To the design office,

We build camera aircraft and sell them through dealers to small film crews. We need an eight-rotor camera drone with a stabilised three-axis camera head, 150 a year. One person flies it; a second aims the camera with a separate radio.

It carries a cinema camera with lens of up to 4.5 kg and hovers for seven minutes. Crews already own chargers for six-cell, 22.2 V packs. The camera body is up to 125 mm wide, 140 mm deep and 170 mm tall. Its lens axis is 100 mm above the base, which has two 3/8-16 sockets (ISO 1222), 20 mm apart in line under the lens.

The camera must pan without end, tilt from straight down to 40° up, and roll 40° each way, all at 120° a second. In hover with the camera level, nothing of the aircraft may show at any heading, with a lens that sees 55° from top to bottom.

The aircraft travels ready to fly in a van, so it may be at most 1.8 m across and 1 m tall. Take-off mass must stay under 25 kg. It flies in dry weather and lands on rough ground; allow for 3 g with all feet down. A crew must be able to change a broken arm on location with hand tools and no soldering. Dealers also fit small trackers of up to 100 g, which need a place that turns with the camera.

We are a machining and assembly shop. We have no carbon laminate, and our toolroom can look after only one production mould for this aircraft.

Please send us your proposal.

---

**What the flight and the landing ask**

My budget is 14 kg at take-off. The pieces and wires add up to about 17.8 kg with a 3.3 kg camera and lens, so about 19 kg with 4.5 kg. I use 19 kg for the loads:

- Hover: 19 × 9.81 / 8 = 23 N per rotor. Full thrust is about 41 N each, an estimate to be tested.
- Landing at 3 g: 19 × 29.4 = 559 N, about 186 N per foot.

**Keeping rotors and legs out of the picture**

1. *Eight rotors in one plane.* Motors on a 1,170 mm circle with 406 mm propellers span 1,576 mm, with 42 mm between neighbouring tips. The alternative is four arms with rotors above and below. At 1.8 m it could swing 720 mm propellers and hover on less power. But its lower blades hang about 130 mm below the upper ones and reach further out. Clearing the 55° view would make the aircraft about 1,010 mm tall.

2. *Legs on the panning stage.* Legs fixed to the airframe would cross the picture as the camera turns, and folding ones add drives that can fail before a landing. Here three legs turn with the camera. The front feet reach 168 mm ahead of the pan axis, the lens 175 mm, so they stand beside the lens. The price is that the pan joint carries the landing, and only the pan motor holds the airframe's heading on the ground.

3. *Boom height 560 mm.* The blades turn 622 mm above the floor and the level lens axis is at 224 mm. With the lens's pupil taken 60 mm behind its front, the nearest tip lies atan(398 / 673) = 30.6° above the axis; 27.5° is needed.

**Turning without end**

4. *No wire crosses the pan axis.* A slip ring would be one more wearing part in the signal path. The camera operator has a separate radio anyway, so the gimbal carries its own receiver, controller and 1.05 Ah pack. At 2 A that lasts half an hour.

5. *Direct drives on all three axes.* Gear backlash would show in the picture.
   - Pan: 0.6 N m lasting, 1.08 N m peak. With 8.8 kg at a 149 mm radius of gyration, 1.08 / 0.195 = 5.5 rad/s², so 120°/s takes 0.4 s.
   - Roll and tilt each have the same drive, of 0.5 N m. It holds the 5.6 kg cradle 9 mm out of balance (0.5 / 55 N).
   - Each drive has two 20 × 32 × 7 mm bearings. The roll drive is worst loaded: 32 N m at 3 g over 30 mm between bearings, plus the weight, puts about 1.3 kN on the front one. Its static rating is about 2.3 kN.

6. *Balance by sliding.* The camera slides 10 mm forward and 24 mm back. Its plate slides sideways, the cradle base moves up and down two hangers, and the whole roll frame moves 25 mm forward or 15 mm back on the rear leg tube. The bay is 206 mm wide, which leaves room for the video sender beside the camera.

7. *Roll axis 194 mm above the floor.* Rolled 45° on the ground, the hanger ends still clear it by about 7 mm.

**One tube, one clamp, one mould**

8. *Phenolic laminate for most plates and tubes.* With no carbon laminate in the shop, this is the light sheet and tube that it can rout and saw. Booms, leg tubes, side arms and down tube are all 25 × 1 mm. A boom overhangs its outer clamp by 307 mm: 41 N × 0.307 m = 12.6 N m, or 29 MPa. Landing is harder on the legs, so the leg tubes, down tube, leg hub plates and isolator ring are aluminium; see the check.

9. *One moulded clamp half.* The single mould goes to a glass-filled nylon half clamp, used 76 times per aircraft, 11,400 a year. Two pegs hold it on its plate until the bolts are in.

10. *Aluminium where grip must not creep.* Motor mounts, the tee on the rear leg tube, the roll drive's tube clamp and the cradle clamps are milled. Dowels lock the motor plates to the booms and the hangers to their upper clamps.

11. *Leg plates in 4 mm 7075.* Each pair is bent inwards by 3.5°, from 30 mm apart at the clamps to 4 mm at the foot. A leg buckles at about 1,090 N, an estimate to be tested.

**Keeping rotor shake from the lens**

12. The gimbal hangs on a ring held between two rubber bushes on each of eight posts. The 15 mm washers are wider than the ring's 10 mm holes, so they hold the gimbal even if the rubber fails.

**Power and wires**

13. Two six-cell 12 Ah packs feed a distribution board with a 40 A fuse for each speed controller. Hover at 19 kg draws 3,480 / 22.2 = 157 A. Phase wires run under the booms and end in plugs at the controllers. Loose loops cross roll and tilt.

    Nobody should reach among live blades, and with the packs plugged in the radio alone would keep them still. So the status lamp under the front housing has a safety switch, reached from below the blades. The flight controller keeps the motors dead until it is pressed, and the pilot arms them by radio once all hands are clear. After landing the pilot disarms them, and a second press, for which the controller is set, keeps them dead again before anyone reaches for the packs. The controller is also set to stop them if the radio fails on the ground.

14. Bought: motors, propellers, speed controllers, flight electronics, frameless gimbal motors, bearings, bushes and packs.

**Making 150 a year**

- Laminate plates: routed, mostly with a 3 mm cutter, so inner corners are rounded. Tubes: sawn, some drilled in a jig.
- Clamp half: injection moulded, with 0.8° draft from the split face.
- Front housing, covers, dome crown and leg end caps: printed in PA12 powder, with no tooling.
- Drive housings, caps, shafts and sleeves: turned in two chuckings.
- Metal tube clamps: milled from bar in two set-ups.
- Leg plates and gimbal brackets: laser-cut and bent. Leg hub plates and isolator ring: laser-cut.

**Assembly and service**

1. Solder the distribution board's leads on the bench; peg the clamps into both centre plates.
2. Bolt the hub together loosely, slide in the booms with their motors, and tighten.
3. Fit deck, electronics, dome and suspension ring.
4. Build the pan drive and leg hub, then the down tube, roll frame, hangers and cradle; slide on the legs.
5. Fit and balance the camera, bolt the gimbal under its brackets, then fit propellers and packs.

To change a boom, unplug three motor wires, cut the ties, slacken six bolts and move the motor mount to the new tube with its two screws. For the front two booms the front battery and the housing lid come off first. Two side booms each have a bolt under the flight controller, so there the electronics deck is lifted first.

**Check against the brief**

- Payload 4.5 kg: drives met on paper; balance not shown for a body of the full size; structure subject to the landing result below.
- Camera fit: the 125 mm width goes into the 158 mm beside the video sender; room to swing isn't shown (see the weak spots). 3/8-16 sockets: met, with two screws 20 mm apart.
- Seven minutes: met on paper. I reckon with 2,200 W at 14 kg, and power rises with mass to the power 1.5. With 7 Ah packs the aircraft would weigh 17.6 kg and need about 3,100 W, which leaves 311 Wh × 0.85 / 3,100 W = 5.1 min. So the packs have 12 Ah each: 533 Wh × 0.85 / 3,480 W = 7.8 min at 19 kg. Thicker leads will add weight; the seven minutes hold up to about 20.4 kg and are to be tested with the leads aboard.
- 22.2 V packs: met. The avionics pack in front also has six cells, of 3 Ah, and a regulator for 22.2 V; a three-cell pack would not suit the 22.2 V that crews charge.
- Motion: endless pan, tilt 90° down and 45° up, roll 45° each way: met with the camera drawn; for a body of the full size see the weak spots. Rated speed is 150°/s, to be tested.
- Clear picture: met in hover, 30.6° against 27.5°, and still 29.2° with camera and roll frame slid fully back. A camera that also needs its cradle more than 27 mm higher would see the blade tips. In fast forward flight the front propellers can dip into view.
- Size: 1,576 mm across and 866 mm tall, met. Mass: about 19 kg, met, though over my own budget.
- 3 g landing: not shown yet, even with all feet down; the hub plates decide it.
  - The rear leg tube is worst, as it also hangs the camera: 50 N m from its foot and 35 N m from the camera's overhang, less 13 N m from the camera's weight, make 72 N m, or about 165 MPa. Phenolic tube bears about 100 MPa, so the leg tubes and down tube are 6061-T6, which yields at about 240 MPa.
  - If the two leg hub plates bend apart, each takes 36 N m on 80 mm³, or about 450 MPa. They are 7075-T6, which yields at about 500 MPa.
  - The airframe's 10.2 kg press on the pan drive with 300 N: about 75 MPa in the isolator ring, also 6061-T6, and 55 MPa in the phenolic gimbal plate.
  - The hub plates' margin is thin and leaves out the stress peaks at their screw holes. These have to be worked out, and the plates thickened if need be; then a drop test at 3 g comes before release. Landing on one foot first is worse, and these sums don't cover it; that sum is still to be done.
- Arm change without soldering: met.
- Tracker: met for bodies up to 80 × 45 × 40 mm. They are strapped to a shelf on the leg hub's two front arms, which turns with the camera, and have 16 mm left below the gimbal plate's screws. A shelf under the hub would have room only for flat ones, and a large camera could touch it.
- Dry weather: met; the controllers are open boards and the listed bearings have no seals.
- Rough ground: not shown. The hanger ends clear the floor by 56 mm with the camera level and by 7 mm at 45° of roll; what height of stones to allow is a question for the buyer, and if these gaps are too small, the legs must be longer.

Other weak spots:

- A body of the full size, tilted down and rolled at once, could touch the leg hub. With the slides as drawn its rear upper corner reaches about 176 mm from the middle of the tilt axis, and the nearest screw ends under the hub are about 175 mm away. Tilted about 42° up, the same corner also meets the roll beam's screw heads, 150 mm behind the tilt axis. Where such a body sits when balanced, and what clearance that leaves, has still to be worked out.
- Each main battery lead carries about 78 A in hover at 19 kg, above the 30 A usual for its gauge in building wiring, and has no fuse. Each needs thicker wire, a stronger plug than the present 120 A one, and a fuse at its pack that blows only on a short. If one pack drops out, the other's wire, plug and fuse must carry all 157 A of hover and the bursts, or the aircraft falls.
- The AWG14 phase wires are sized for 14 kg too. At 19 kg their 15 A becomes about 20 A; either their heating is worked out and proves low enough, or they grow.
- The distribution board is sized for about 100 A; hover takes 157 A at 19 kg. Its copper must grow to suit 157 A through either pack's pads; that and bursts of 300 A are then to be tested.
- No switch cuts the motors' power. The pilot disarms by radio, or the battery plugs are pulled. A cut-off that needs no reach under the blades has to be added.
- The gimbal has no brakes or hard stops; software limits roll and tilt. Unpowered, it could be turned past its wires' slack, so it needs stops.
- The legs have no springs. The fastest descent that stays within 3 g must be calculated.

The model below doesn't have the thicker main leads, their plugs and fuses, the stronger board, the power cut-off, the gimbal's stops or a cure for the full-size body's clearance yet. I hold its release for these, for the sums still to be done and for the drop test.

design.py (build123d, millimetres) builds the pieces and their assembly, and ends with product, the parts list, where each made piece names the folder of its shop programs. Its other words: bodies: what moves as one, the first standing still; joins: how the copies of a body hold; joints: a tree, each at 0 in the pose drawn; couples: gears, screws, belts and cables; order: each copy with the way it comes from, and how far; show: about six seconds of the product at work; carries: the load of its use; yearly: how many are made in a year; spec: the ratings, loads, sizes and flows of such a product; drives: what moves each axis; tools: tool points with their payload; balances: it walks, flies, swims or balances; harnesses: wires and cables with their ends, holds and runs, cut to length; tolerances: datums, sizes and fits that matter, by piece. Part 1 of 4:

FILE: design.py
"""Heavy-lift octocopter with a three-axis cinema gimbal whose legs pan with the camera."""
import math
from collections import defaultdict, namedtuple

from build123d import *


# ---- Stock and holes
CARBON = "phenolic laminate"
PLATE, THICK_PLATE, BOARD = 2, 3, 1.6
TUBE_D, SMALL_TUBE_D, TUBE_WALL = 25, 18, 1
M2_CLEAR, M3_CLEAR, M4_CLEAR, TAPPING_PILOT, COUNTERSINK_D = 2.4, 3.4, 4.5, 2.3, 6.72
CORNER, LEAD_IN, SHELL = 2, 0.5, 1.6  # routed corner radius, chamfer, printed wall
SHORT_SPACER, LONG_SPACER, SPACER_D, WASHER_D, WASHER_T = 6, 10, 6, 8, 2
GLUE_PLAY, COVER_GAP = 0.2, 0.5  # round a bonded tube; under the rim of a cover that clamps its board
DOWEL_D, DOWEL_L = 3, 8
DOWEL_SEAT, DOWEL_HOLE = DOWEL_D - 0.02, DOWEL_D + 0.1  # reamed for a press fit; drilled in the tube that it locks

# ---- Split tube clamp
CLAMP_HALF, CLAMP_BOLT, CLAMP_SLIT = 15, 16, 1
CLAMP_BOSS_D, CLAMP_CORE_D, CLAMP_WEB, SADDLE_W, SADDLE_R, DRAFT = 7.6, 3.7, 3.4, 6.4, 14, 0.8
PEG_Y, PEG_HOLE, PEG_H, PEG_GRIP = 9.5, 2.5, 1.8, 0.08

# ---- Booms and rotors; heights from the boom plane
BOOM_Z, MOTOR_R, BOOM_ROOT, BOOM_L = 560, 585, 57, 550
BOOM_ANGLES = [22.5 + 45 * k for k in range(8)]
ROOT_CLAMPS, TIP_CLAMP, TIP_SIDE_BOLT = (62, 141, 278), 17, 22
MOTOR_PLATE_Z, MOTOR_PLATE_D, MOTOR_PLATE_T, MOTOR_BOLT_CIRCLE, MOTOR_RELIEF_D = 13, 54, 5, 25, 16
TROUGH_BODY, TROUGH_BAY, TROUGH_SILL, TIP_SADDLE = (42, 39, 27), 28, -9, (7, 24, 7)
TROUGH_Z, TROUGH_WALL, TROUGH_FLOOR, TROUGH_CORNER = -15, 2, (44, 53, 12), 5.5
MOTOR_D, MOTOR_H, MOTOR_SHAFT_D = 60, 44, 6
PROP_D, PROP_PITCH, PROP_HUB_D, PROP_HUB_H, PROP_BOLTS, PROP_PILOT = 406, 137, 24, 6, 12, 4
PROP_CHORDS = [(9, 13), (22, 18), (45, 32), (75, 40), (110, 37), (150, 29), (185, 19), (PROP_D / 2, 7)]
PROP_POSE = [-25, -20, 45, 35, -20, 68, 13, -22]
SLEEVES = ["blue", "orange", "orange", "blue", "blue", "yellow", "yellow", "blue"]

# ---- Hub
HUB_R, ARM_W, ARM_END, HUB_BORE, STACK_PITCH = 152, 44, 286, 30, 45
HUB_FACE = CLAMP_HALF + PLATE
ESC_R, ESC_SIZE, ESC_SINK_H = 230, (84, 42), 15
ESC_SCREWS = [(-30, 15), (30, -15)]
PDB_D, PDB_OUTPUT_R, PDB_INPUT_X, PDB_SIGNAL_SIDE = 114, 50, 32, 15
PDB_OUTPUT_PITCH, PDB_INPUT_PITCH = 12, 14
PLATE_TIES, PLATE_TIE_Y, TIE_SPAN = (-15, 0, 15), -145, 15
LEAD_POSTS, CLIP_BORE, CLIP_W, CLIP_TAB = [(63.5, 0, 25), (155, 83, 40)], 11, 8, 2  # x, y and heading of the main leads' clips
CLIP_EYE = (-10.5, CLIP_TAB / 2 - CLIP_BORE / 2)
DECK_SIZE = (118, 64)
DOME_R, RIB_W, RIB_TIP, RIB_TOP = 147, 12, 14, 143
CROWN_D, CROWN_H, CROWN_ROOF = 64, 15, 3
MAST_D, MAST_BORE, MAST_L, MAST_FOOT_H, MAST_SOCKET, MAST_HEAD_H = 5, 4, 127, 28, 20, 14
GPS_D, GPS_H = 50, 9
PACK_X, PACK_SIZE, PACK_SLEEVE, PAD_T, STRAP_W, STRAP_Y = 205, (70, 170, 70), 1.5, 3, 20, 33
HOUSING_SIZE, HOUSING_WALL, LID_RIM, AUX_PAD_T = (260, 56, 22), 2, 5, 1.5
HOUSING_Y = -ROOT_CLAMPS[2] * math.cos(math.radians(22.5))
HOUSING_POSTS = [(x, y) for x in (-105, 105) for y in (-23, 23)]
AUX_SIZE = (196, 52, 28)
REGULATOR_X, RECEIVER_X, LAMP_X = -45, 45, 33
FLIGHT_SIZE, INERTIAL_SIZE, MONITOR_SIZE, MONITOR_AT = (39.6, 51, 15.8), (31, 40, 26), (11, 26, 40), (46, 72)
CROWN_Z, GPS_Z = CLAMP_HALF + RIB_TOP + CROWN_ROOF, MAST_FOOT_H - MAST_SOCKET + MAST_L + 1

# ---- Plugs in view: width, thickness and length of each half
POWER_PLUG, LIGHT_PLUG, POWER_PLUG_R, PACK_PLUG_AT = (16.5, 8, 21), (7, 4, 14), 126, (190, 120, -20)
LENS_PLUG_D, LENS_PLUG_L, LENS_PLUG_NOSE = 12, 30, 7

# ---- Gimbal suspension
ISOLATOR_R, ISOLATOR_D, ISOLATOR_H, ISOLATOR_SQUEEZE = 80, 15, CLAMP_HALF - THICK_PLATE / 2, 0.5
RING_FLAT, RING_W, BUSH_NECK_D = 93, 23, 10
BRACKET_Y, BRACKET_H, BRACKET_T, BRACKET_BEND, BRACKET_FLANGE = 99, 54, 2, 2, 22
BRACKET_WIDTHS = [(0, 140), (20, 140), (36, 104), (46, 96), (BRACKET_H, 96)]
BRACKET_WINDOWS, BRACKET_WINDOW, BRACKET_WINDOW_Z = (-38, -19, 19, 38), 10, 29
BRACKET_EYE = (60, 13, 6)
BRACKET_ROW, BRACKET_TOP_BOLT, BRACKET_FOOT_BOLT, BRACKET_BUSH_WAY, BRACKET_KEY_WAY = 85, 30, 58, 19, 8
GIMBAL_PLATE_SIZE = (146, 198)
RING_Z = BOOM_Z - HUB_FACE - ISOLATOR_H - THICK_PLATE
PAN_Z = RING_Z - BRACKET_H - THICK_PLATE

# ---- Gimbal drives
Drive = namedtuple("Drive", "name d bolt_circle stator_d rotor_d stack end plate rear flange_d flange_holes nose_d")
LEG_HUB_T = 4
PAN = Drive("Pan", 56, 50, 44, 30, 33, 61, LEG_HUB_T, 70, 50, [(x, y) for x in (-14, 14) for y in (-14, 14)], 0)
AXIS = Drive("Axis", 66, 60, 54, 38, 14, 42, PLATE, 38, 36, [(-14, 0), (14, 0), (0, -14), (0, 14)], 48)
SHAFT_D, BEARING_D, BEARING_W = 20, 32, 7  # bearing 6804, to be ordered with C3 clearance
BEARING_SEAT, JOURNAL_D, SLIDE_D = BEARING_D + 0.01, SHAFT_D + 0.008, SHAFT_D - 0.015  # the middles of H6, k6 and g6: only the front inner ring is pressed
FLANGE_T, DRIVE_FRONT, FRONT_BEARING, CHEEK_FACE, STACK_Z = 5, 6, 8, 12, 20
SHOULDER_D, LIP_D, LIP_T, SHAFT_BORE, NUT_THREAD, NUT_H = 23, 28, 2, 11, 12, 3
PILOT_D, PILOT_H, RETAINER_D, RETAINER_CIRCLE, RETAINER_GAP, RETAINER_HOLE, RETAINER_SINK = 14, 2, 48, 39, 0.2, 2.9, 5.6
SPIGOT, CAP_T, CAP_BOSS_D, CAP_BOSS_H, SPRING_ROOM, FIT = 4, 3, 41, 13, 2, 0.04
GIMBAL_VOLTS, WINDING_OHMS = 22.2, 8.4
LEAD_HOLE, ENCODER_D, ENCODER_SCREW, COVER_H, COVER_POST = 6, 42, 18, 21, 4.4
CHEEK_CLAMPS, DRIVE_TUBE_GAP = (42, 72), 36
DRIVE_TUBE_Z, RETAINER_T = CHEEK_FACE + CLAMP_HALF, FRONT_BEARING - DRIVE_FRONT

# ---- Legs; r from the pan axis, z from the floor
LEG_Z = PAN_Z - PAN.end - LEG_HUB_T - CLAMP_HALF
LEG_ANGLES, HUB_CLAMPS, LEG_CLAMPS, LEG_TUBE = (90, 210, 330), (48, 88), (178, 222), (35, 227)
REAR_LEG_OUT = 20  # the rear tube is also the rail on which the gimbal slides for pan balance
LEG_HEAD_H, LEG_TOP, LEG_TIP, LEG_TIP_Z = 42, (173, 227), (303, 319), 58
LEG_STRUTS, LEG_WINDOWS = (7, 8), ((358, 179), (165, 98))
LEG_SPACER_Z, FOOT_BOLTS, FOOT_T, FOOT_WIDTHS, FOOT_TOP, TOE_L = 172, (82, 65), 4, (16, 10), 89, 25
LEG_T, LEG_KINK, LEG_KINKS, LEG_BEND = 4, 3.5, (364, 140), 24
TRACKER_SLOT = (42, -70)  # one of the pair in the accessory shelf, from the pan axis

# ---- Roll frame and cradle
PAN_POSE, ROLL_POSE, TILT_POSE = 26, -2, 15
ROLL_Z, TILT_Y, ARM_X = 194, -42, 155
BEAM_Y, BEAM_T, BEAM_DEPTHS, BEAM_BAR, BEAM_NODES = 111, 14, (27, 14), 4, (22, 58, 96, 134)
BEAM_RING_D, BEAM_LUG, BEAM_SLIT, BEAM_STOP, PINCH_DROP = 34, (16, 24), 3, 1, 19
DOWN_Y = BEAM_Y + BEAM_T + DRIVE_TUBE_Z
TEE_DROP, TEE_T, TEE_LUG, TEE_WAIST, TEE_SCALLOP = 48, 14, 4, 14.5, 12
DOWN_L, TEE_CROSS_BOLT = LEG_Z - 14 - ROLL_Z - DRIVE_TUBE_GAP, (0, -(CLAMP_BOLT + TEE_DROP) / 2)
ARM_END_Y = BEAM_Y + BEAM_T - BEAM_STOP
KNUCKLE_D, KNUCKLE_NOSE, KNUCKLE_PLUG, KNUCKLE_FLAT, KNUCKLE_SEAT = 30, 14, 22, 9, 9
PIVOT_D, PIVOT_BEARING_D, PIVOT_BEARING_W, PIVOT_NECK = 6, 19, 6, 19.5  # self-aligning bearing 126, which floats 1.5 each way in its seat
PIVOT_SEAT, PIVOT_JOURNAL = PIVOT_BEARING_D + 0.01, PIVOT_D + 0.005  # the middles of H7 and k6
BLOCK_SIZE = (32, 24, 12)
BLOCK_HALF = BLOCK_SIZE[2] + CLAMP_SLIT / 2
FLANGE_X = ARM_X - DRIVE_TUBE_Z
HANGER_X, HANGER_TOP, HANGER_L = FLANGE_X - BLOCK_HALF, 14, 150
TRUNNION_DOWEL, TRUNNION_CBORE, HANGER_PLUG = (0, -12), (6, 7), (22, 2, 8)
CROSS_FRONT, CROSS_REAR, CROSS_Z, CROSS_SEAT = -25, 56, -87, 10.5
CROSS_L = 2 * (HANGER_X - BLOCK_HALF + CROSS_SEAT)
CAMERA_PLATE_T, CAMERA_PLATE_W, CAMERA_CLAMP_X, CAMERA_SLIDE = 5, 70, 22, (-10, 24)  # the camera slides fore and aft, the plate 20 left and 12 right
CAMERA_Z = CROSS_Z + BLOCK_HALF + CAMERA_PLATE_T
CAMERA_X, CAMERA_FRONT, CAMERA_SIZE, CAMERA_RISER = -29.5, -28.5, (98, 110, 148), 12
LARGE_TRIPOD, SMALL_TRIPOD, TRIPOD_DEPTH, TRIPOD_SCREW_L = 9.525, 6.35, 6, CAMERA_PLATE_T + 4.5  # ISO 1222: 3/8-16 and 1/4-20 UNC, standing 4.5 proud
TRIPOD_SOCKETS = [(0, 25), (0, 45)]  # from the camera's front face
LENS_H, LENS_L, ROD_AT, ROD_D, FOCUS_Y = 100, 105, (-38, -86), 15, -48  # from the lens axis in the camera's front face
MOUNT_D, MOUNT_H, MOUNT_THREAD, ROD_SEAT, ROD_L, ROD_STUD_D, ROD_STUD = 58, 10, 6, 16, 84, 12, 12
GEAR_MODULE, RING_TEETH, PINION_TEETH, FOCUS_RING = 0.8, 130, 50, (32, 40, 72)  # the usual cine gear; the ring's back, its gear's front and its own
SENDER_X, SENDER_SIZE, SENDER_BOLT_YS = 69, (22, 56, 84), (22, 36)
SENDER_Z = CROSS_Z + BLOCK_SIZE[1] / 2 + CAMERA_PLATE_T
LENS_BOX_AT, LENS_BOX_SIZE = 54, (68, 36, 26)
CASE_D, CASE_H, CASE_DROP, CASE_POST, CASE_POST_H, SENSOR_SIZE = 60, 17, 8, 20, 10, (26, 48)
CONTROL_AT, CONTROL_SIZE, CONTROL_POST, CONTROL_SKIRT = 81, (72, 84), 15, 3
CONTROL_HOLES = [(x, y) for x in (-31, 31) for y in (-37, 37)]
GIMBAL_PACK_AT, GIMBAL_PACK_SIZE, GIMBAL_STRAP_Y = -47, (22, 104, 34), 28


# ======== Sketch helpers
def polar(r, angle, side=0):
    """The point r out along a ray, and side to its left."""
    c, s = math.cos(math.radians(angle)), math.sin(math.radians(angle))
    return (r * c - side * s, r * s + side * c)


def four_on(circle):
    return [polar(circle / 2, 45 + 90 * k) for k in range(4)]


def clamp_bolts(radii, angles=(0,), side=CLAMP_BOLT):
    return [polar(r, a, s * side) for a in angles for r in radii for s in (-1, 1)]


def clamp_pegs(radii, angles=(0,)):
    return clamp_bolts(radii, angles, PEG_Y)


def outline(points, radius=0, plane=Plane.XY):
    """A closed polygon, its corners rounded."""
    turn = sum(a[0] * b[1] - a[1] * b[0] for a, b in zip(points, points[1:] + points[:1]))
    with BuildSketch(plane) as sketch:
        Polygon(*(points if turn > 0 else points[::-1]), align=None)
        if radius:
            fillet(sketch.vertices(), radius)
    return sketch.sketch


def turned(points):
    """Half a section (r, z), to revolve about Z."""
    return outline(points, plane=Plane.XZ)


def circles(points, d, plane=Plane.XY):
    with BuildSketch(plane) as sketch:
        with Locations(*points):
            Circle(d / 2)
    return sketch.sketch


def panel(w, h, radius, at=((0, 0),), plane=Plane.XY):
    with BuildSketch(plane) as sketch:
        with Locations(*at):
            RectangleRounded(w, h, radius) if radius else Rectangle(w, h)
    return sketch.sketch


def level(z):
    return Plane.XY.offset(z)


CUT, CENTRE = Mode.SUBTRACT, [(0, 0)]
STACK_HOLES = [(x * STACK_PITCH / 2, y * STACK_PITCH / 2) for x in (-1, 1) for y in (-1, 1)]
TIP_BOLTS = [(0, -TIP_SIDE_BOLT), (0, TIP_SIDE_BOLT)]
TEE_BOLTS = [(s * CLAMP_BOLT, y) for s in (-1, 1) for y in (CLAMP_BOLT, -CLAMP_BOLT, -TEE_DROP)]
PROP_HOLES = [(-PROP_BOLTS / 2, 0), (PROP_BOLTS / 2, 0)]
ISOLATORS = [polar(ISOLATOR_R, 45 * k) for k in range(8)]
TRAY_BOLTS = clamp_bolts(ROOT_CLAMPS[2:], (-22.5, 22.5))
HOUSING_BOLTS = [(x, y - HOUSING_Y) for x, y in clamp_bolts(ROOT_CLAMPS[2:], BOOM_ANGLES[5:7])]
RING_BOLTS = [(x * BRACKET_TOP_BOLT, y * BRACKET_ROW) for x in (-1, 1) for y in (-1, 1)]
GIMBAL_BOLTS = [(x * BRACKET_FOOT_BOLT, y * BRACKET_ROW) for x in (-1, 1) for y in (-1, 1)]
LEAD_POST_HOLES = [(s * x, s * y) for s in (1, -1) for x, y, _ in LEAD_POSTS]
HUB_BOLTS = clamp_bolts(HUB_CLAMPS, LEG_ANGLES)
SHELF_BOLTS = [(x, y) for x, y in HUB_BOLTS if y < -35]  # the foremost two of each front arm
BLOCK_BOLTS = [(x, y) for x in (-12, 12) for y in (-8, 8)]
TRUNNION_BOLTS = AXIS.flange_holes[:2]
ENCODER_HOLES = [(0, -ENCODER_SCREW), (0, ENCODER_SCREW)]
CASE_POSTS = [(0, -CASE_POST), (0, CASE_POST)]
CASE_BOLTS = [(x, y - CASE_DROP) for x, y in BLOCK_BOLTS]
ROLL_CLAMP_AT = sum(CHEEK_CLAMPS) / 2
ROLL_CLAMP_BOLTS = [(y, x - ROLL_CLAMP_AT) for x, y in clamp_bolts(CHEEK_CLAMPS)]
SLIDE_HOLES = [(x, 0) for x, _ in BLOCK_BOLTS[::2]]
CAMERA_CLAMPS = [(CAMERA_X - CAMERA_CLAMP_X, CROSS_FRONT), (CAMERA_X + CAMERA_CLAMP_X, CROSS_REAR)]
CAMERA_CLAMP_BOLTS = [(x, y + side) for x, y in CAMERA_CLAMPS for side, _ in SLIDE_HOLES]
CAMERA_SCREWS = [(CAMERA_X + x, CAMERA_FRONT + y) for x, y in TRIPOD_SOCKETS]
CORNER_MIDDLE = (CLAMP_SLIT + BLOCK_SIZE[2]) / 2
SENDER_BOLTS = [(HANGER_X - CORNER_MIDDLE, y) for y in SENDER_BOLT_YS]


# ======== Tubes
TUBES = {  # outside diameter, wall, length
    "boom": (TUBE_D, TUBE_WALL, BOOM_L),
    "leg_tube": (TUBE_D, TUBE_WALL, LEG_TUBE[1] - LEG_TUBE[0]),
    "rear_leg_tube": (TUBE_D, TUBE_WALL, LEG_TUBE[1] - LEG_TUBE[0] + REAR_LEG_OUT),
    "down_tube": (TUBE_D, TUBE_WALL, DOWN_L),
    "side_arm": (TUBE_D, TUBE_WALL, ARM_END_Y - TILT_Y - DRIVE_TUBE_GAP),
    "hanger": (SMALL_TUBE_D, TUBE_WALL, HANGER_L),
    "cross_tube": (SMALL_TUBE_D, TUBE_WALL, CROSS_L),
    "mast": (MAST_D, (MAST_D - MAST_BORE) / 2, MAST_L),
}
TUBE_HOLES = {  # mouth, direction, diameter, depth: for a dowel through one wall, for a bolt through both
    "boom": [((-TUBE_D / 2, 0, MOTOR_R - TIP_CLAMP - BOOM_ROOT), (1, 0, 0), DOWEL_HOLE, 4)],
    "hanger": [((0, SMALL_TUBE_D / 2, HANGER_TOP - TRUNNION_DOWEL[1]), (0, -1, 0), DOWEL_HOLE, 4)],
    "down_tube": [((-TUBE_D / 2, 0, ROLL_CLAMP_AT - DRIVE_TUBE_GAP), (1, 0, 0), M3_CLEAR, TUBE_D + 2),
                  ((0, -TUBE_D / 2, LEG_Z + TEE_CROSS_BOLT[1] - ROLL_Z - DRIVE_TUBE_GAP), (0, 1, 0), M3_CLEAR, TUBE_D + 2)],
}


def tube(d, wall, length, holes=()):
    with BuildPart() as part:
        with BuildSketch():
            Circle(d / 2)
            Circle(d / 2 - wall, mode=CUT)
        extrude(amount=length)
        for mouth, along, size, depth in holes:
            extrude(circles(CENTRE, size, Plane(mouth, z_dir=along)), depth, mode=CUT)
    return part.part


def make_boom():
    return tube(*TUBES["boom"], TUBE_HOLES["boom"])


def make_leg_tube():
    return tube(*TUBES["leg_tube"])


def make_rear_leg_tube():
    return tube(*TUBES["rear_leg_tube"])


def make_down_tube():
    return tube(*TUBES["down_tube"], TUBE_HOLES["down_tube"])


def make_side_arm():
    return tube(*TUBES["side_arm"])


def make_hanger():
    return tube(*TUBES["hanger"], TUBE_HOLES["hanger"])


def make_cross_tube():
    return tube(*TUBES["cross_tube"])


def make_mast():
    return tube(*TUBES["mast"])


def make_tube_clamp():
    """Half a clamp: a saddle along X, a web and two bolt bosses, drafted from the split face. Two pegs keep it on its plate until the bolts are in."""
    split, height = level(CLAMP_SLIT / 2), CLAMP_HALF - CLAMP_SLIT / 2
    with BuildPart() as part:
        extrude(panel(SADDLE_W, 2 * CLAMP_BOLT, 0, plane=split), height, taper=DRAFT)
        extrude(circles(CENTRE, 2 * SADDLE_R, Plane.YZ), SADDLE_W, both=True, mode=Mode.INTERSECT)
        with BuildSketch(split) as web:
            Rectangle(CLAMP_WEB, 2 * CLAMP_BOLT)
            with Locations(*clamp_bolts([0])):
                Circle(CLAMP_BOSS_D / 2)
            fillet([v for v in web.vertices() if abs(v.X) < CLAMP_WEB], 1)
        extrude(amount=height, taper=DRAFT)
        extrude(circles(CENTRE, TUBE_D, Plane.YZ), SADDLE_W, both=True, mode=CUT)
        extrude(circles(clamp_bolts([0]), CLAMP_CORE_D, split), height, taper=DRAFT, mode=CUT)
        extrude(circles(clamp_pegs([0]), PEG_HOLE + PEG_GRIP, level(CLAMP_HALF)), PEG_H)
        chamfer(part.edges().group_by(Axis.Z)[-1], 0.3)
    return part.part


# ======== Airframe
def make_centre_plate():
    """Upper and lower plate alike: a disc with an arm along each boom."""
    with BuildPart() as part:
        with BuildSketch() as star:
            Circle(HUB_R)
            with PolarLocations(ARM_END / 2, 8, BOOM_ANGLES[0]):
                RectangleRounded(ARM_END, ARM_W, 6)
            fillet([v for v in star.vertices() if abs(math.hypot(v.X, v.Y) - HUB_R) < 0.01 and abs(v.Y) > 1], 20)
        extrude(amount=PLATE)
        with BuildSketch():  # lightening windows and cable ways
            Circle(HUB_BORE / 2)
            with PolarLocations(0, 8):
                add(outline([(100, -14), (138, -27), (138, 27), (100, 14)], 6))
            with PolarLocations(215, 8, BOOM_ANGLES[0]):
                SlotOverall(90, 14)
            with PolarLocations(86, 8, BOOM_ANGLES[0]):
                SlotOverall(30, 20)
            with PolarLocations(DOME_R - RIB_W / 2, 8, BOOM_ANGLES[0]):
                SlotCenterToCenter(RIB_W, THICK_PLATE + 0.3)
        extrude(amount=PLATE, mode=CUT)
        esc_holes = [polar(ESC_R + x, a, y) for a in BOOM_ANGLES for x, y in ESC_SCREWS]
        extrude(circles(clamp_bolts(ROOT_CLAMPS, BOOM_ANGLES) + esc_holes + STACK_HOLES + ISOLATORS + LEAD_POST_HOLES, M3_CLEAR), PLATE, mode=CUT)
        extrude(circles(clamp_pegs(ROOT_CLAMPS, BOOM_ANGLES), PEG_HOLE), PLATE, mode=CUT)
        tie_holes = sorted({(x + s * TIE_SPAN / 2, PLATE_TIE_Y) for x in PLATE_TIES for s in (-1, 1)})
        extrude(circles(tie_holes, M4_CLEAR), PLATE, mode=CUT)
    return part.part


def make_motor_plate():
    """Seats the motor; two saddles on its underside lie on the boom, whose axis is X, and a dowel in the inner one locks it there."""
    under = level(MOTOR_PLATE_Z)
    with BuildPart() as part:
        extrude(circles(CENTRE, MOTOR_PLATE_D, under), MOTOR_PLATE_T)
        extrude(panel(*TIP_SADDLE[:2], 1.5, [(-TIP_CLAMP, 0), (TIP_CLAMP, 0)], under), -TIP_SADDLE[2])
        extrude(circles(CENTRE, TUBE_D, Plane.YZ), MOTOR_PLATE_D, both=True, mode=CUT)
        extrude(circles(CENTRE, MOTOR_RELIEF_D, under), MOTOR_PLATE_T, mode=CUT)
        extrude(circles(four_on(MOTOR_BOLT_CIRCLE), M3_CLEAR, under), MOTOR_PLATE_T, mode=CUT)  # motor face: 4 x M3 on 25
        extrude(circles(TIP_BOLTS, 3, under), MOTOR_PLATE_T, mode=CUT)
        extrude(circles([(-TIP_CLAMP, 0)], DOWEL_SEAT, under), MOTOR_PLATE_T, both=True, mode=CUT)
    return part.part


def trough_outlines(plane=Plane.XY):
    """Floor, body and pocket, seen from above."""
    w, d, _ = TROUGH_BODY
    return [panel(*size, plane=plane) for size in (TROUGH_FLOOR, (w, d, TROUGH_CORNER), (w - 2 * TROUGH_WALL, d - 2 * TROUGH_WALL, TROUGH_CORNER))]


def make_mount_cradle():
    """A trough for the boom's tip, drawn up to the motor plate by two screws that bend it with 110 MPa; its four posts locate the plate's saddles."""
    (w, _, h), (floor, body, pocket) = TROUGH_BODY, trough_outlines(level(TROUGH_Z))
    with BuildPart() as part:
        extrude(floor, -TROUGH_WALL)
        extrude(body, h)
        extrude(pocket, h, mode=CUT)
        for plane, width, bottom in ((Plane.YZ, TUBE_D, -TUBE_D / 2), (Plane.XZ, TROUGH_BAY, TROUGH_SILL)):
            with BuildSketch(plane):
                with Locations((0, bottom + h)):
                    SlotOverall(2 * h, width, rotation=90)
            extrude(amount=w, both=True, mode=CUT)
        extrude(circles(TIP_BOLTS, M3_CLEAR, level(TROUGH_Z)), -TROUGH_WALL, mode=CUT)
    return part.part


def make_propeller_washer():
    with BuildPart() as part:
        extrude(circles(CENTRE, PROP_HUB_D - 2), PLATE)
        extrude(circles(PROP_HOLES, M3_CLEAR), PLATE, mode=CUT)
    return part.part


def make_dome_rib():
    with BuildPart() as part:
        with BuildSketch():
            Circle(DOME_R)
            Circle(DOME_R - RIB_W, mode=CUT)
            with Locations((RIB_TIP, 0)):
                Rectangle(DOME_R, RIB_TOP, align=Align.MIN, mode=Mode.INTERSECT)
        extrude(amount=THICK_PLATE)
    return part.part


def make_dome_crown():
    """Gathers the eight ribs in slots from below and carries the mast."""
    with BuildPart() as part:
        extrude(circles(CENTRE, CROWN_D), CROWN_H)
        fillet(part.edges().sort_by(Axis.Z)[-1], CORNER)
        with BuildSketch():
            Circle(CROWN_D)
            Circle(RIB_TIP - 1, mode=CUT)
            with PolarLocations(CROWN_D / 2, 8, BOOM_ANGLES[0]):
                Rectangle(CROWN_D, THICK_PLATE + 4, mode=CUT)
            with PolarLocations(RIB_TIP - 0.5, 8, BOOM_ANGLES[0]):
                Rectangle(CROWN_D / 2, THICK_PLATE + 0.4, align=(Align.MIN, Align.CENTER))
            Circle(RIB_TIP - 3)
        extrude(amount=CROWN_H - CROWN_ROOF, mode=CUT)
        extrude(circles(CENTRE, 8.5), CROWN_H, mode=CUT)
    return part.part


MAST_STUD, MAST_SEAT_D = 14, MAST_D + GLUE_PLAY
MAST_FOOT_SKIN = [(3.2, -MAST_STUD), (4, 0.8 - MAST_STUD), (4, -2.5), (3.2, -2.5), (3.2, 0), (8, 0), (8, 3), (5, 6), (5, MAST_FOOT_H - 1), (4, MAST_FOOT_H)]
MAST_HEAD_SKIN = [(3.5, 0), (4, 0.5), (4, MAST_HEAD_H - 5), (7, MAST_HEAD_H - 2), (11, MAST_HEAD_H - 2), (11, MAST_HEAD_H)]


def make_mast_foot():
    with BuildPart() as part:
        revolve(turned([(MAST_BORE / 2, -MAST_STUD), *MAST_FOOT_SKIN, (MAST_BORE / 2, MAST_FOOT_H)]), Axis.Z)
        extrude(circles(CENTRE, MAST_SEAT_D, level(MAST_FOOT_H)), -MAST_SOCKET, mode=CUT)
    return part.part


def make_mast_head():
    with BuildPart() as part:
        revolve(turned([(MAST_SEAT_D / 2, 0), *MAST_HEAD_SKIN, (MAST_SEAT_D / 2, MAST_HEAD_H)]), Axis.Z)
    return part.part


def make_battery_tray():
    inner, outer = PACK_X - PACK_SIZE[0] / 2, PACK_X + PACK_SIZE[0] / 2
    half = [(outer, 55), (270, 55), (270, 98), (257, 129), (243, 129), (inner, 89)]
    with BuildPart() as part:
        extrude(outline(half + [(x, -y) for x, y in half[::-1]], 3), PLATE)
        extrude(panel(28, 40, 6, [(PACK_X, y) for y in (-52, 0, 52)]), PLATE, mode=CUT)
        extrude(circles(TRAY_BOLTS, M3_CLEAR), PLATE, mode=CUT)
    return part.part


def make_battery_pad():
    with BuildPart() as part:
        extrude(panel(PACK_SIZE[0] - 4, PACK_SIZE[1] - 10, 4), PAD_T)
    return part.part


def make_avionics_pad():
    with BuildPart() as part:
        extrude(panel(AUX_SIZE[0] - 10, AUX_SIZE[1] - 4, 4), AUX_PAD_T)
    return part.part


def make_front_housing():
    """Lies across the two front booms, with the regulator and the receiver inside."""
    w, d, h = HOUSING_SIZE
    with BuildPart() as part:
        extrude(panel(w, d, 3), h)
        extrude(panel(w - 2 * HOUSING_WALL, d - 2 * HOUSING_WALL, 1, plane=level(PLATE)), h, mode=CUT)
        extrude(circles(HOUSING_POSTS, 8), h)
        extrude(circles(HOUSING_POSTS, TAPPING_PILOT, level(h)), -10, mode=CUT)
        extrude(circles(HOUSING_BOLTS, M3_CLEAR + 0.4), PLATE, mode=CUT)
        extrude(panel(50, 15, 2, [(REGULATOR_X, 11)], Plane.XZ), -d, mode=CUT)  # plug windows
        extrude(panel(30, 11, 2, [(RECEIVER_X, 9)], Plane.XZ), -d, mode=CUT)
    return part.part


def make_housing_lid():
    """A shallow tray: the avionics pack lies between its rim and two fences."""
    w, d, _ = HOUSING_SIZE
    with BuildPart() as part:
        extrude(panel(w, d, 3), PLATE + LID_RIM)
        extrude(panel(w - 2 * SHELL, d - 2 * SHELL, 3 - SHELL, plane=level(PLATE)), LID_RIM, mode=CUT)
        extrude(panel(SHELL, d - SHELL, 0, [(s * (AUX_SIZE[0] / 2 + SHELL), 0) for s in (-1, 1)]), PLATE + LID_RIM)
        extrude(circles(HOUSING_POSTS, M3_CLEAR), PLATE, mode=CUT)
    return part.part


def make_electronics_deck():
    with BuildPart() as part:
        extrude(panel(*DECK_SIZE, 10), PLATE)
        extrude(circles(CENTRE, 24), PLATE, mode=CUT)
        extrude(circles(STACK_HOLES, M3_CLEAR), PLATE, mode=CUT)
    return part.part


def make_distribution_board():
    with BuildPart() as part:
        extrude(circles(CENTRE, PDB_D), BOARD)
        extrude(circles(STACK_HOLES, 3.2), BOARD, mode=CUT)
        extrude(circles([polar(PDB_OUTPUT_R, a, s * PDB_OUTPUT_PITCH / 2) for a in BOOM_ANGLES for s in (-1, 1)], 3.75), BOARD, mode=CUT)  # wire holes
        extrude(circles([polar(PDB_INPUT_X, a, s * PDB_INPUT_PITCH / 2) for a in (0, 180) for s in (-1, 1)], 4.4), BOARD, mode=CUT)
    return part.part


# ======== Gimbal suspension
def make_isolator_ring():
    with BuildPart() as part:
        with BuildSketch() as ring:
            RegularPolygon(RING_FLAT, 8, major_radius=False, rotation=22.5)
            RegularPolygon(RING_FLAT - RING_W, 8, major_radius=False, rotation=22.5, mode=CUT)
            fillet(ring.vertices(), 10)
        extrude(amount=THICK_PLATE)
        extrude(circles(ISOLATORS, BUSH_NECK_D), THICK_PLATE, mode=CUT)
        extrude(circles(RING_BOLTS, M3_CLEAR), THICK_PLATE, mode=CUT)
    return part.part


def bracket_notch(width, edge, plane=Plane.XY):
    """Opens a flange from its edge round an isolator's axis."""
    with BuildSketch(plane) as sketch:
        with Locations((0, edge)):
            SlotCenterToCenter(2 * (BRACKET_FLANGE - BRACKET_Y + ISOLATOR_R), width, rotation=90)
    return sketch.sketch


def make_gimbal_bracket():
    """A channel with its web on the XZ plane and its flanges toward +Y."""
    t, row = BRACKET_T, BRACKET_Y - BRACKET_ROW
    edge = [(w / 2, z) for z, w in BRACKET_WIDTHS]
    with BuildPart() as part:
        with BuildSketch(Plane.YZ):
            with Locations((BRACKET_FLANGE, BRACKET_H / 2)):
                RectangleRounded(2 * BRACKET_FLANGE, BRACKET_H, BRACKET_BEND + t)
                RectangleRounded(2 * (BRACKET_FLANGE - t), BRACKET_H - 2 * t, BRACKET_BEND, mode=CUT)
        extrude(amount=BRACKET_WIDTHS[0][1], both=True)
        extrude(outline(edge + [(-x, z) for x, z in edge[::-1]], plane=Plane.XZ), -BRACKET_FLANGE, mode=Mode.INTERSECT)
        extrude(panel(BRACKET_WINDOW, BRACKET_WINDOW, 1.5, [(x, BRACKET_WINDOW_Z) for x in BRACKET_WINDOWS], Plane.XZ), -t, mode=CUT)
        extrude(circles([(s * BRACKET_EYE[0], BRACKET_EYE[1]) for s in (-1, 1)], BRACKET_EYE[2], Plane.XZ), -t, mode=CUT)
        extrude(circles([(s * BRACKET_FOOT_BOLT, row) for s in (-1, 1)], M3_CLEAR), t, mode=CUT)
        extrude(circles([(s * BRACKET_TOP_BOLT, row) for s in (-1, 1)], M3_CLEAR, level(BRACKET_H)), -t, mode=CUT)
        for width, z in ((BRACKET_KEY_WAY, t), (BRACKET_BUSH_WAY, BRACKET_H)):
            extrude(bracket_notch(width, BRACKET_FLANGE, level(z)), -t, mode=CUT)
    return part.part


def make_gimbal_plate():
    with BuildPart() as part:
        extrude(panel(*GIMBAL_PLATE_SIZE, 18), THICK_PLATE)
        extrude(circles(GIMBAL_BOLTS + PAN.flange_holes, M3_CLEAR), THICK_PLATE, mode=CUT)
        extrude(circles(CENTRE, PILOT_D), THICK_PLATE, mode=CUT)
    return part.part


# ======== Gimbal drives: outside and bore of each turned piece, as (r, z) with z rising
def housing_profiles(drive):
    """The front bearing goes in from outside, and the retainer clamps it against the lip: it locates the shaft both ways."""
    r, seat, bearing, c = drive.d / 2, drive.stator_d / 2 + FIT / 2, BEARING_SEAT / 2, LEAD_IN
    face, lip, nose = FRONT_BEARING + RETAINER_GAP, FRONT_BEARING + BEARING_W, drive.nose_d / 2
    front = [(nose - c, face), (nose, face + c), (nose, CHEEK_FACE), (r - c, CHEEK_FACE), (r, CHEEK_FACE + c)] if nose else [(r - 1, face), (r, face + 1)]
    bore = [(bearing + c, face), (bearing, face + c), (bearing, lip), (LIP_D / 2, lip), (LIP_D / 2, lip + LIP_T),
            (seat - 1.5, lip + LIP_T), (seat - 1.5, STACK_Z), (seat, STACK_Z), (seat, drive.end - 0.3), (seat + 0.3, drive.end)]
    return front + [(r, drive.end - 0.3), (r - 0.3, drive.end)], bore


def cap_profiles(drive):
    """The rear bearing floats in its seat, with a wave spring between it and the lip."""
    r, spigot, boss, bearing, c = drive.d / 2, drive.stator_d / 2, CAP_BOSS_D / 2, BEARING_SEAT / 2, LEAD_IN
    start, face, lip, top = drive.end - SPIGOT, drive.end + drive.plate, drive.rear + BEARING_W + SPRING_ROOM, drive.rear + CAP_BOSS_H
    skin = [(spigot - c, start), (spigot, start + c), (spigot, face), (r, face), (r, face + CAP_T), (boss, face + CAP_T), (boss, top - 0.3), (boss - 0.3, top)]
    return skin, [(bearing + c, start), (bearing, start + c), (bearing, lip), (LIP_D / 2, lip), (LIP_D / 2, top)]


PILOT_R = (PILOT_D - FIT) / 2
PILOT_SKIN = [(PILOT_R - 0.3, -PILOT_H), (PILOT_R, 0.3 - PILOT_H), (PILOT_R, 0)]


def shaft_profiles(drive):
    r, journal, slide, c = drive.flange_d / 2, JOURNAL_D / 2, SLIDE_D / 2, LEAD_IN
    seat_end, end = FRONT_BEARING + BEARING_W, drive.rear + BEARING_W - 1
    skin = [*PILOT_SKIN, (r - c, 0), (r, c), (r, FLANGE_T), (SHOULDER_D / 2, FLANGE_T), (SHOULDER_D / 2, FRONT_BEARING), (journal, FRONT_BEARING), (journal, seat_end - c),
            (slide, seat_end), (slide, end - c), (slide - c, end)]
    return skin, [(SHAFT_BORE / 2, -PILOT_H), (SHAFT_BORE / 2, end)]


def sleeve_profiles(drive):
    r, bore, start, c = SHOULDER_D / 2, SLIDE_D / 2 + FIT / 2, FRONT_BEARING + BEARING_W, 0.3
    return [(r, start), (r, drive.rear - c), (r - c, drive.rear)], [(bore, start), (bore, drive.rear - c), (bore + c, drive.rear)]


def ring_section(skin, bore):
    return turned(skin + bore[::-1])


def lead_hole_z(drive):
    return drive.end - SPIGOT - LEAD_HOLE / 2


HOUSING_TAP, RETAINER_TAP, ENCODER_TAP, NUT_TAP = 7, 5, 5, 17


def drive_housing(drive):
    with BuildPart() as part:
        revolve(ring_section(*housing_profiles(drive)), Axis.Z)
        extrude(circles(four_on(drive.bolt_circle), 3, level(drive.end)), -HOUSING_TAP - 2, mode=CUT)
        if drive.nose_d:
            extrude(circles(four_on(drive.bolt_circle), 3, level(CHEEK_FACE)), HOUSING_TAP + 2, mode=CUT)
        extrude(circles(four_on(RETAINER_CIRCLE), 2.5, level(FRONT_BEARING)), RETAINER_TAP + 2, mode=CUT)
        extrude(circles([(0, lead_hole_z(drive))], LEAD_HOLE, Plane.XZ), drive.d, mode=CUT)
    return part.part


def drive_cap(drive):
    with BuildPart() as part:
        revolve(ring_section(*cap_profiles(drive)), Axis.Z)
        extrude(circles(four_on(drive.bolt_circle), M3_CLEAR, level(drive.end + drive.plate)), CAP_T, mode=CUT)
        extrude(circles(ENCODER_HOLES, 2, level(drive.rear + CAP_BOSS_H)), -ENCODER_TAP - 1.5, mode=CUT)
    return part.part


def drive_shaft(drive):
    skin, bore = shaft_profiles(drive)
    with BuildPart() as part:
        revolve(ring_section(skin, bore), Axis.Z)
        extrude(circles(CENTRE, NUT_THREAD, level(skin[-1][1])), -NUT_TAP, mode=CUT)  # M12 x 1
        extrude(circles(drive.flange_holes, 3), FLANGE_T, mode=CUT)
    return part.part


def rotor_sleeve(drive):
    with BuildPart() as part:
        revolve(ring_section(*sleeve_profiles(drive)), Axis.Z)
    return part.part


def make_bearing_retainer():
    with BuildPart() as part:
        extrude(circles(CENTRE, RETAINER_D), RETAINER_T)
        extrude(circles(CENTRE, LIP_D), RETAINER_T, mode=CUT)
        with Locations(*[(x, y, RETAINER_T) for x, y in four_on(RETAINER_CIRCLE)]):
            CounterSinkHole(RETAINER_HOLE / 2, RETAINER_SINK / 2, counter_sink_angle=90)  # ISO 10642 M2.5
    return part.part


def make_pan_housing():
    return drive_housing(PAN)


def make_axis_housing():
    return drive_housing(AXIS)


def make_pan_cap():
    return drive_cap(PAN)


def make_axis_cap():
    return drive_cap(AXIS)


def make_pan_shaft():
    return drive_shaft(PAN)


def make_axis_shaft():
    return drive_shaft(AXIS)


def make_pan_sleeve():
    return rotor_sleeve(PAN)


def make_axis_sleeve():
    return rotor_sleeve(AXIS)


NUT_STUD, MAGNET_D, MAGNET_H, NUT_PIN_D, NUT_PINS = 14, 6, 2.5, 2.5, [(-8.8, 0), (8.8, 0)]
NUT_SKIN = [(5.3, -NUT_STUD), (NUT_THREAD / 2, 0.7 - NUT_STUD), (NUT_THREAD / 2, -2), (5.3, -2), (5.3, 0), (SHOULDER_D / 2, 0), (SHOULDER_D / 2, NUT_H - 0.3), (SHOULDER_D / 2 - 0.3, NUT_H)]


def make_shaft_nut():
    """Draws inner rings and sleeve against the shaft's shoulder with 4 kN, which holds 5 N m, and carries the encoder magnet."""
    with BuildPart() as part:
        revolve(turned([(0, -NUT_STUD), *NUT_SKIN, (0, NUT_H)]), Axis.Z)
        extrude(circles(CENTRE, MAGNET_D + 0.1, level(NUT_H)), -MAGNET_H, mode=CUT)
        extrude(circles(NUT_PINS, NUT_PIN_D), NUT_H, mode=CUT)
    return part.part


def make_encoder_cover():
    """The stepped end of the roll and tilt drives, with a knob, scalloped round the cap screws; z = 0 on the cap's flange."""
    r, board_top = AXIS.d / 2, AXIS.rear + CAP_BOSS_H + BOARD - AXIS.end - AXIS.plate - CAP_T
    step, roof, knob = 26, 12.5, 10
    with BuildPart() as part:
        revolve(turned([(0, COVER_GAP), (r, COVER_GAP), (r, 2.5), (r - 3, 5), (step, 5), (step - 1, 9), (step - 6, roof), (knob - 1, roof), (knob - 1, roof + 3), (knob, roof + 4),
                        (knob, COVER_H - 1), (knob - 1, COVER_H), (0, COVER_H)]), Axis.Z)
        revolve(turned([(0, 0), (r - 2, 0), (r - 4, 5 - SHELL), (step - 2, 5 - SHELL), (step - 3, 8), (step - 7, roof - SHELL), (knob - 3, roof - SHELL), (knob - 3, COVER_H - SHELL),
                        (0, COVER_H - SHELL)]), Axis.Z, mode=CUT)
        extrude(circles(ENCODER_HOLES, 6.5, level(board_top)), roof - 1 - board_top)
        extrude(circles(ENCODER_HOLES, M2_CLEAR), COVER_H, mode=CUT)
        extrude(circles(ENCODER_HOLES, 4.4, level(board_top + COVER_POST)), COVER_H, mode=CUT)
        extrude(circles(four_on(AXIS.bolt_circle + 2), 9), COVER_H, mode=CUT)
        extrude(panel(20, 10, 2, [(26, 0)], level(board_top - 3)), COVER_H, mode=CUT)  # plug window
    return part.part


def make_encoder_board():
    with BuildPart() as part:
        extrude(circles(CENTRE, ENCODER_D), BOARD)
        extrude(circles(ENCODER_HOLES, 2.2), BOARD, mode=CUT)
    return part.part


def cheek(bore):
    """Carries a drive's housing and the two clamps of its tube."""
    length = CHEEK_CLAMPS[1] + 6
    with BuildPart() as part:
        with BuildSketch() as sketch:
            Circle(AXIS.d / 2 + 1.5)
            with Locations((length / 2, 0)):
                RectangleRounded(length, ARM_W - 2, 5)
            fillet([v for v in sketch.vertices() if 10 < v.X < CHEEK_CLAMPS[0]], 12)
        extrude(amount=PLATE)
        extrude(circles(CENTRE, bore + 0.4), PLATE, mode=CUT)
        extrude(panel(16, 22, 4, [(sum(CHEEK_CLAMPS) / 2, 0)]), PLATE, mode=CUT)
        extrude(circles(four_on(AXIS.bolt_circle) + clamp_bolts(CHEEK_CLAMPS), M3_CLEAR), PLATE, mode=CUT)
        extrude(circles(clamp_pegs(CHEEK_CLAMPS), PEG_HOLE), PLATE, mode=CUT)
    return part.part


def make_front_cheek():
    return cheek(AXIS.nose_d)


def make_rear_cheek():
    return cheek(AXIS.stator_d)


def make_back_plate():
    """The roll drive's rear cheek, grown to carry controller, battery and receiver."""
    slots = [(GIMBAL_PACK_AT + s * (GIMBAL_PACK_SIZE[0] / 2 + 2), y * GIMBAL_STRAP_Y) for s in (-1, 1) for y in (-1, 1)]
    with BuildPart() as part:
        extrude(outline([(119, -45), (119, 45), (-68, 45), (-68, -8), (-84, -8), (-84, -45)], 5), PLATE)
        extrude(circles(CENTRE, AXIS.stator_d + 0.4), PLATE, mode=CUT)
        extrude(panel(24, 48, 5, [(96, 0)]), PLATE, mode=CUT)
        extrude(circles([(ROLL_CLAMP_AT, 0)], 12), PLATE, mode=CUT)
        extrude(panel(4, STRAP_W + 4, 1.8, slots), PLATE, mode=CUT)
        extrude(panel(8, 4, 1.8, [(22, -38), (22, 38)]), PLATE, mode=CUT)  # for cable ties
        extrude(circles(four_on(AXIS.bolt_circle) + clamp_bolts(CHEEK_CLAMPS) + [(CONTROL_AT + x, y) for x, y in CONTROL_HOLES], M3_CLEAR), PLATE, mode=CUT)
    return part.part


def make_gimbal_board():
    with BuildPart() as part:
        extrude(panel(*CONTROL_SIZE, 3), BOARD)
        extrude(circles(CONTROL_HOLES, 3.2), BOARD, mode=CUT)
    return part.part


def make_controller_cover():
    """Stands on the gimbal board (z = 0), open at three edges for the plugs."""
    (w, h), skirt = (size + 2 for size in CONTROL_SIZE), level(-CONTROL_SKIRT)
    with BuildPart() as part:
        extrude(panel(w + 2 * SHELL, h + 2 * SHELL, 5, plane=skirt), CONTROL_POST + CONTROL_SKIRT)
        chamfer(part.edges().group_by(Axis.Z)[-1], 1)
        extrude(panel(w, h, 3.4, plane=skirt), CONTROL_POST + CONTROL_SKIRT - SHELL, mode=CUT)
        extrude(panel(w - 22, 2 * h, 0, plane=skirt), CONTROL_SKIRT + 8, mode=CUT)
        extrude(panel(w, h - 30, 0, [(w / 2, 0)], skirt), CONTROL_SKIRT + 8, mode=CUT)
        extrude(circles(CONTROL_HOLES, 7), CONTROL_POST - 1)
        extrude(circles(CONTROL_HOLES, M3_CLEAR), CONTROL_POST, mode=CUT)
        extrude(panel(2.5, 44, 1, [(x, 0) for x in range(-21, 22, 7)]), CONTROL_POST, mode=CUT)
    return part.part


# ======== Legs
def make_leg_hub_plate():
    reach = HUB_CLAMPS[1] + 6
    with BuildPart() as part:
        with BuildSketch() as sketch:
            Circle(40)
            with PolarLocations(reach / 2, 3, LEG_ANGLES[0]):
                RectangleRounded(reach, ARM_W - 2, 4)
            fillet([v for v in sketch.vertices() if abs(math.hypot(v.X, v.Y) - 40) < 0.01 and abs(v.Y) > 0.01], 15)
        extrude(amount=LEG_HUB_T)
        with BuildSketch():
            Circle(PAN.stator_d / 2 + 0.2)
            with PolarLocations(sum(HUB_CLAMPS) / 2, 3, LEG_ANGLES[0]):
                RectangleRounded(26, 14, 5)
        extrude(amount=LEG_HUB_T, mode=CUT)
        extrude(circles(HUB_BOLTS + four_on(PAN.bolt_circle), M3_CLEAR), LEG_HUB_T, mode=CUT)
        extrude(circles(clamp_pegs(HUB_CLAMPS, LEG_ANGLES), PEG_HOLE), LEG_HUB_T, mode=CUT)
    return part.part


def make_accessory_shelf():
    """Lies on the leg hub's front arms, under four of the hub's screws; a strap through its slots holds a tracker."""
    half, (slot_x, slot_y) = [(40, -32), (75, -52), (75, -64), (50, -92)], TRACKER_SLOT
    with BuildPart() as part:
        extrude(outline(half + [(-x, y) for x, y in half[::-1]], 4), PLATE)
        extrude(panel(4, STRAP_W + 4, 1.8, [(-slot_x, slot_y), (slot_x, slot_y)]), PLATE, mode=CUT)
        extrude(circles(SHELF_BOLTS, M3_CLEAR), PLATE, mode=CUT)
    return part.part


def leg_edge(z, side):
    """How far out the leg's inner (0) or outer (1) edge lies at height z."""
    top = LEG_Z - LEG_HEAD_H / 2
    return LEG_TOP[side] + (LEG_TIP[side] - LEG_TOP[side]) * (top - z) / (top - LEG_TIP_Z)


def leg_middle(z):
    return ((leg_edge(z, 0) + leg_edge(z, 1)) / 2, z)


LEG_HEAD_BOLTS = [(r, LEG_Z + side) for r, side in clamp_bolts(LEG_CLAMPS)]
LEG_HEAD_PEGS = [(r, LEG_Z + side) for r, side in clamp_pegs(LEG_CLAMPS)]


def leg_pattern(plane=Plane.XY, height=lambda z: z):
    """The truss seen from the side; height maps it into the flat."""
    low, high, tip = LEG_Z - LEG_HEAD_H / 2, LEG_Z + LEG_HEAD_H / 2, height(LEG_TIP_Z)
    with BuildSketch(plane) as sketch:
        add(outline([(LEG_TOP[0], high), (LEG_TOP[0], low), (LEG_TIP[0], tip), (LEG_TIP[1], tip), (LEG_TOP[1], low), (LEG_TOP[1], high)], 4))
        add(panel(34, 32, 3, [(sum(LEG_CLAMPS) / 2, LEG_Z)]), mode=CUT)
        for ends in LEG_WINDOWS:
            add(outline([(leg_edge(z, 0) + LEG_STRUTS[0], height(z)) for z in ends] + [(leg_edge(z, 1) - LEG_STRUTS[1], height(z)) for z in ends[::-1]], 1.5), mode=CUT)
        add(circles(LEG_HEAD_BOLTS + [(leg_middle(z)[0], height(z)) for z in (LEG_SPACER_Z, *FOOT_BOLTS)], M3_CLEAR), mode=CUT)
    return sketch.sketch

def leg_kinks():
    """(y, z) of the plate's inner face at its four bends: it steps in from the clamps to the spacer, and on to the foot."""
    gaps, points = (CLAMP_HALF, LONG_SPACER / 2, FOOT_T / 2), []
    for z, wide, narrow in zip(LEG_KINKS, gaps, gaps[1:]):
        points += [(wide, z), (narrow, z - (wide - narrow) / math.tan(math.radians(LEG_KINK)))]
    return points


def leg_plate(mirrored):
    inner = [(CLAMP_HALF, LEG_Z + LEG_HEAD_H), *leg_kinks(), (FOOT_T / 2, 0)]
    with BuildPart() as part:
        with BuildSketch(Plane.YZ) as edge_on:
            add(outline(inner + [(y + LEG_T, z) for y, z in inner[::-1]]))
            fillet([v for v in edge_on.vertices() if 0 < v.Y < LEG_Z], LEG_BEND)
        extrude(amount=2 * LEG_TIP[1])
        extrude(leg_pattern(Plane.XZ), -2 * CLAMP_HALF, mode=Mode.INTERSECT)
        extrude(circles(LEG_HEAD_PEGS, PEG_HOLE, Plane.XZ), -2 * CLAMP_HALF, mode=CUT)
        if mirrored:
            mirror(about=Plane.XZ, mode=Mode.REPLACE)
    return part.part


def make_left_leg_plate():
    return leg_plate(False)


def make_right_leg_plate():
    return leg_plate(True)


def make_foot():
    top, ankle, heel = (leg_middle(z)[0] for z in (FOOT_TOP, 8, 0))
    wide, w = (width / 2 for width in FOOT_WIDTHS)
    with BuildPart() as part:
        extrude(outline([(top - wide, FOOT_TOP), (ankle - w, 8), (heel + w - TOE_L, 3.5), (heel + w - TOE_L, 0), (heel + w, 0), (top + wide, FOOT_TOP)], 1.5), FOOT_T)
        extrude(circles([leg_middle(z) for z in FOOT_BOLTS], M3_CLEAR), FOOT_T, mode=CUT)
    return part.part


def make_leg_end_cap():
    with BuildPart() as part:
        extrude(panel(2 * CLAMP_HALF, LEG_HEAD_H - 2, 2), PLATE)
        extrude(circles(CENTRE, TUBE_D - 2 * TUBE_WALL - 2 * GLUE_PLAY), -8)
        chamfer(part.edges().sort_by(Axis.Z)[0], LEAD_IN)
        extrude(circles(CENTRE, TUBE_D - 2 * TUBE_WALL - 4), -8, mode=CUT)
    return part.part


def tee_half(screw_hole):
    """Half the tee that hangs the down tube (along -Y) on the rear leg tube (along X), where it slides 15 back and 25 forward for balance."""
    top, low = CLAMP_BOLT + TEE_LUG, -TEE_DROP - TEE_LUG
    with BuildPart() as part:
        with BuildSketch(level(CLAMP_SLIT / 2)):
            add(panel(2 * top, top - low, TEE_LUG, [(0, (top + low) / 2)]))
            with Locations((0, TEE_WAIST + TEE_SCALLOP), *[(s * (TEE_WAIST + TEE_SCALLOP), -(CLAMP_BOLT + TEE_DROP) / 2) for s in (-1, 1)]):
                Circle(TEE_SCALLOP, mode=CUT)
        extrude(amount=TEE_T)
        extrude(circles(CENTRE, TUBE_D, Plane.YZ), top, both=True, mode=CUT)
        extrude(circles(CENTRE, TUBE_D, Plane.XZ), -low, mode=CUT)
        extrude(circles(TEE_BOLTS, screw_hole), TUBE_D, mode=CUT)
        extrude(circles([TEE_CROSS_BOLT], M3_CLEAR), TUBE_D, mode=CUT)
    return part.part


def make_tee_clamp():
    return tee_half(M3_CLEAR)


def make_tapped_tee_clamp():
    return tee_half(3)


# ======== Roll frame and cradle
def make_roll_clamp():
    """Half the long clamp between the roll drive's cheeks: it leads the camera's overhang into the down tube (along Y) without bending them."""
    with BuildPart() as part:
        with BuildSketch(level(CLAMP_SLIT / 2)):
            RectangleRounded(2 * (CLAMP_BOLT + TEE_LUG), CHEEK_CLAMPS[1] - CHEEK_CLAMPS[0] + 2 * TEE_LUG, TEE_LUG)
            with Locations(*[(s * (TEE_WAIST + TEE_SCALLOP), 0) for s in (-1, 1)]):
                Circle(TEE_SCALLOP, mode=CUT)
        extrude(amount=CLAMP_HALF - CLAMP_SLIT / 2)
        extrude(circles(CENTRE, TUBE_D, Plane.XZ), TUBE_D, both=True, mode=CUT)
        extrude(circles(ROLL_CLAMP_BOLTS + CENTRE, M3_CLEAR), CLAMP_HALF, mode=CUT)
    return part.part


def beam_pattern():
    """A truss that tapers to a slit collar at each end."""
    def chord(x):
        return BEAM_DEPTHS[0] + (BEAM_DEPTHS[1] - BEAM_DEPTHS[0]) * max(0, x - BEAM_NODES[1]) / (ARM_X - BEAM_NODES[1]) - BEAM_BAR / 2

    top = [(-ARM_X, BEAM_DEPTHS[1]), (-BEAM_NODES[1], BEAM_DEPTHS[0]), (BEAM_NODES[1], BEAM_DEPTHS[0]), (ARM_X, BEAM_DEPTHS[1])]
    with BuildSketch() as sketch:
        add(outline(top + [(x, -y) for x, y in top[::-1]]))
        with Locations((-ARM_X, 0), (ARM_X, 0)):
            Circle(BEAM_RING_D / 2)
            Rectangle(*BEAM_LUG, align=(Align.CENTER, Align.MAX))
        for end in (-ARM_X, ARM_X):
            fillet([v for v in sketch.vertices() if abs(v.X - end) < 12 and 10 < abs(v.Y) < 17], 3.5)
        for k, (a, b) in enumerate(zip(BEAM_NODES, BEAM_NODES[1:])):
            up = (-1) ** k
            for bay in ([(a, 1), (a, -1), (b, up)], [(b, 1), (b, -1), (a, -up)]):
                for side in (-1, 1):
                    window = offset(outline([(side * x, y * chord(x)) for x, y in bay]), -BEAM_BAR / 2, kind=Kind.INTERSECTION, mode=Mode.PRIVATE).face()
                    add(window.fillet_2d(3.5, window.vertices()), mode=CUT)
    return sketch.sketch


def make_roll_beam():
    ends = [(-ARM_X, 0), (ARM_X, 0)]
    with BuildPart() as part:
        extrude(beam_pattern(), BEAM_T)
        with Locations(*[(x, y, BEAM_T) for x, y in ends]):
            CounterSinkHole(TUBE_D / 2, TUBE_D / 2 + LEAD_IN, BEAM_T - BEAM_STOP, counter_sink_angle=90)
            Hole(TUBE_D / 2 - TUBE_WALL)  # leaves a shoulder for the side arm
        extrude(panel(BEAM_SLIT, BEAM_LUG[1], 0, [(x, -BEAM_LUG[1] / 2) for x, _ in ends]), BEAM_T, mode=CUT)
        extrude(circles(AXIS.flange_holes, M3_CLEAR), BEAM_T, mode=CUT)
        extrude(circles(CENTRE, PILOT_D), BEAM_T, mode=CUT)
        for side in (-1, 1):
            across = Plane.YZ.offset(side * ARM_X)
            extrude(circles([(-PINCH_DROP, BEAM_T / 2)], M3_CLEAR, across), side * BEAM_LUG[0], mode=CUT)
            extrude(circles([(-PINCH_DROP, BEAM_T / 2)], 3, across), -side * (BEAM_LUG[0] / 2 + 1), mode=CUT)
    return part.part


KNUCKLE_PLUG_D, KNUCKLE_BORE, KNUCKLE_BORE_L = TUBE_D - 2 * TUBE_WALL - GLUE_PLAY, 19, 45
KNUCKLE_END = DRIVE_TUBE_GAP + KNUCKLE_PLUG
KNUCKLE_SKIN = [(KNUCKLE_D / 2 - 4, -KNUCKLE_NOSE), (KNUCKLE_D / 2, 4 - KNUCKLE_NOSE), (KNUCKLE_D / 2, KNUCKLE_NOSE), (TUBE_D / 2, KNUCKLE_NOSE + 6), (TUBE_D / 2, DRIVE_TUBE_GAP),
                (KNUCKLE_PLUG_D / 2, DRIVE_TUBE_GAP), (KNUCKLE_PLUG_D / 2, KNUCKLE_END - LEAD_IN), (KNUCKLE_PLUG_D / 2 - LEAD_IN, KNUCKLE_END)]
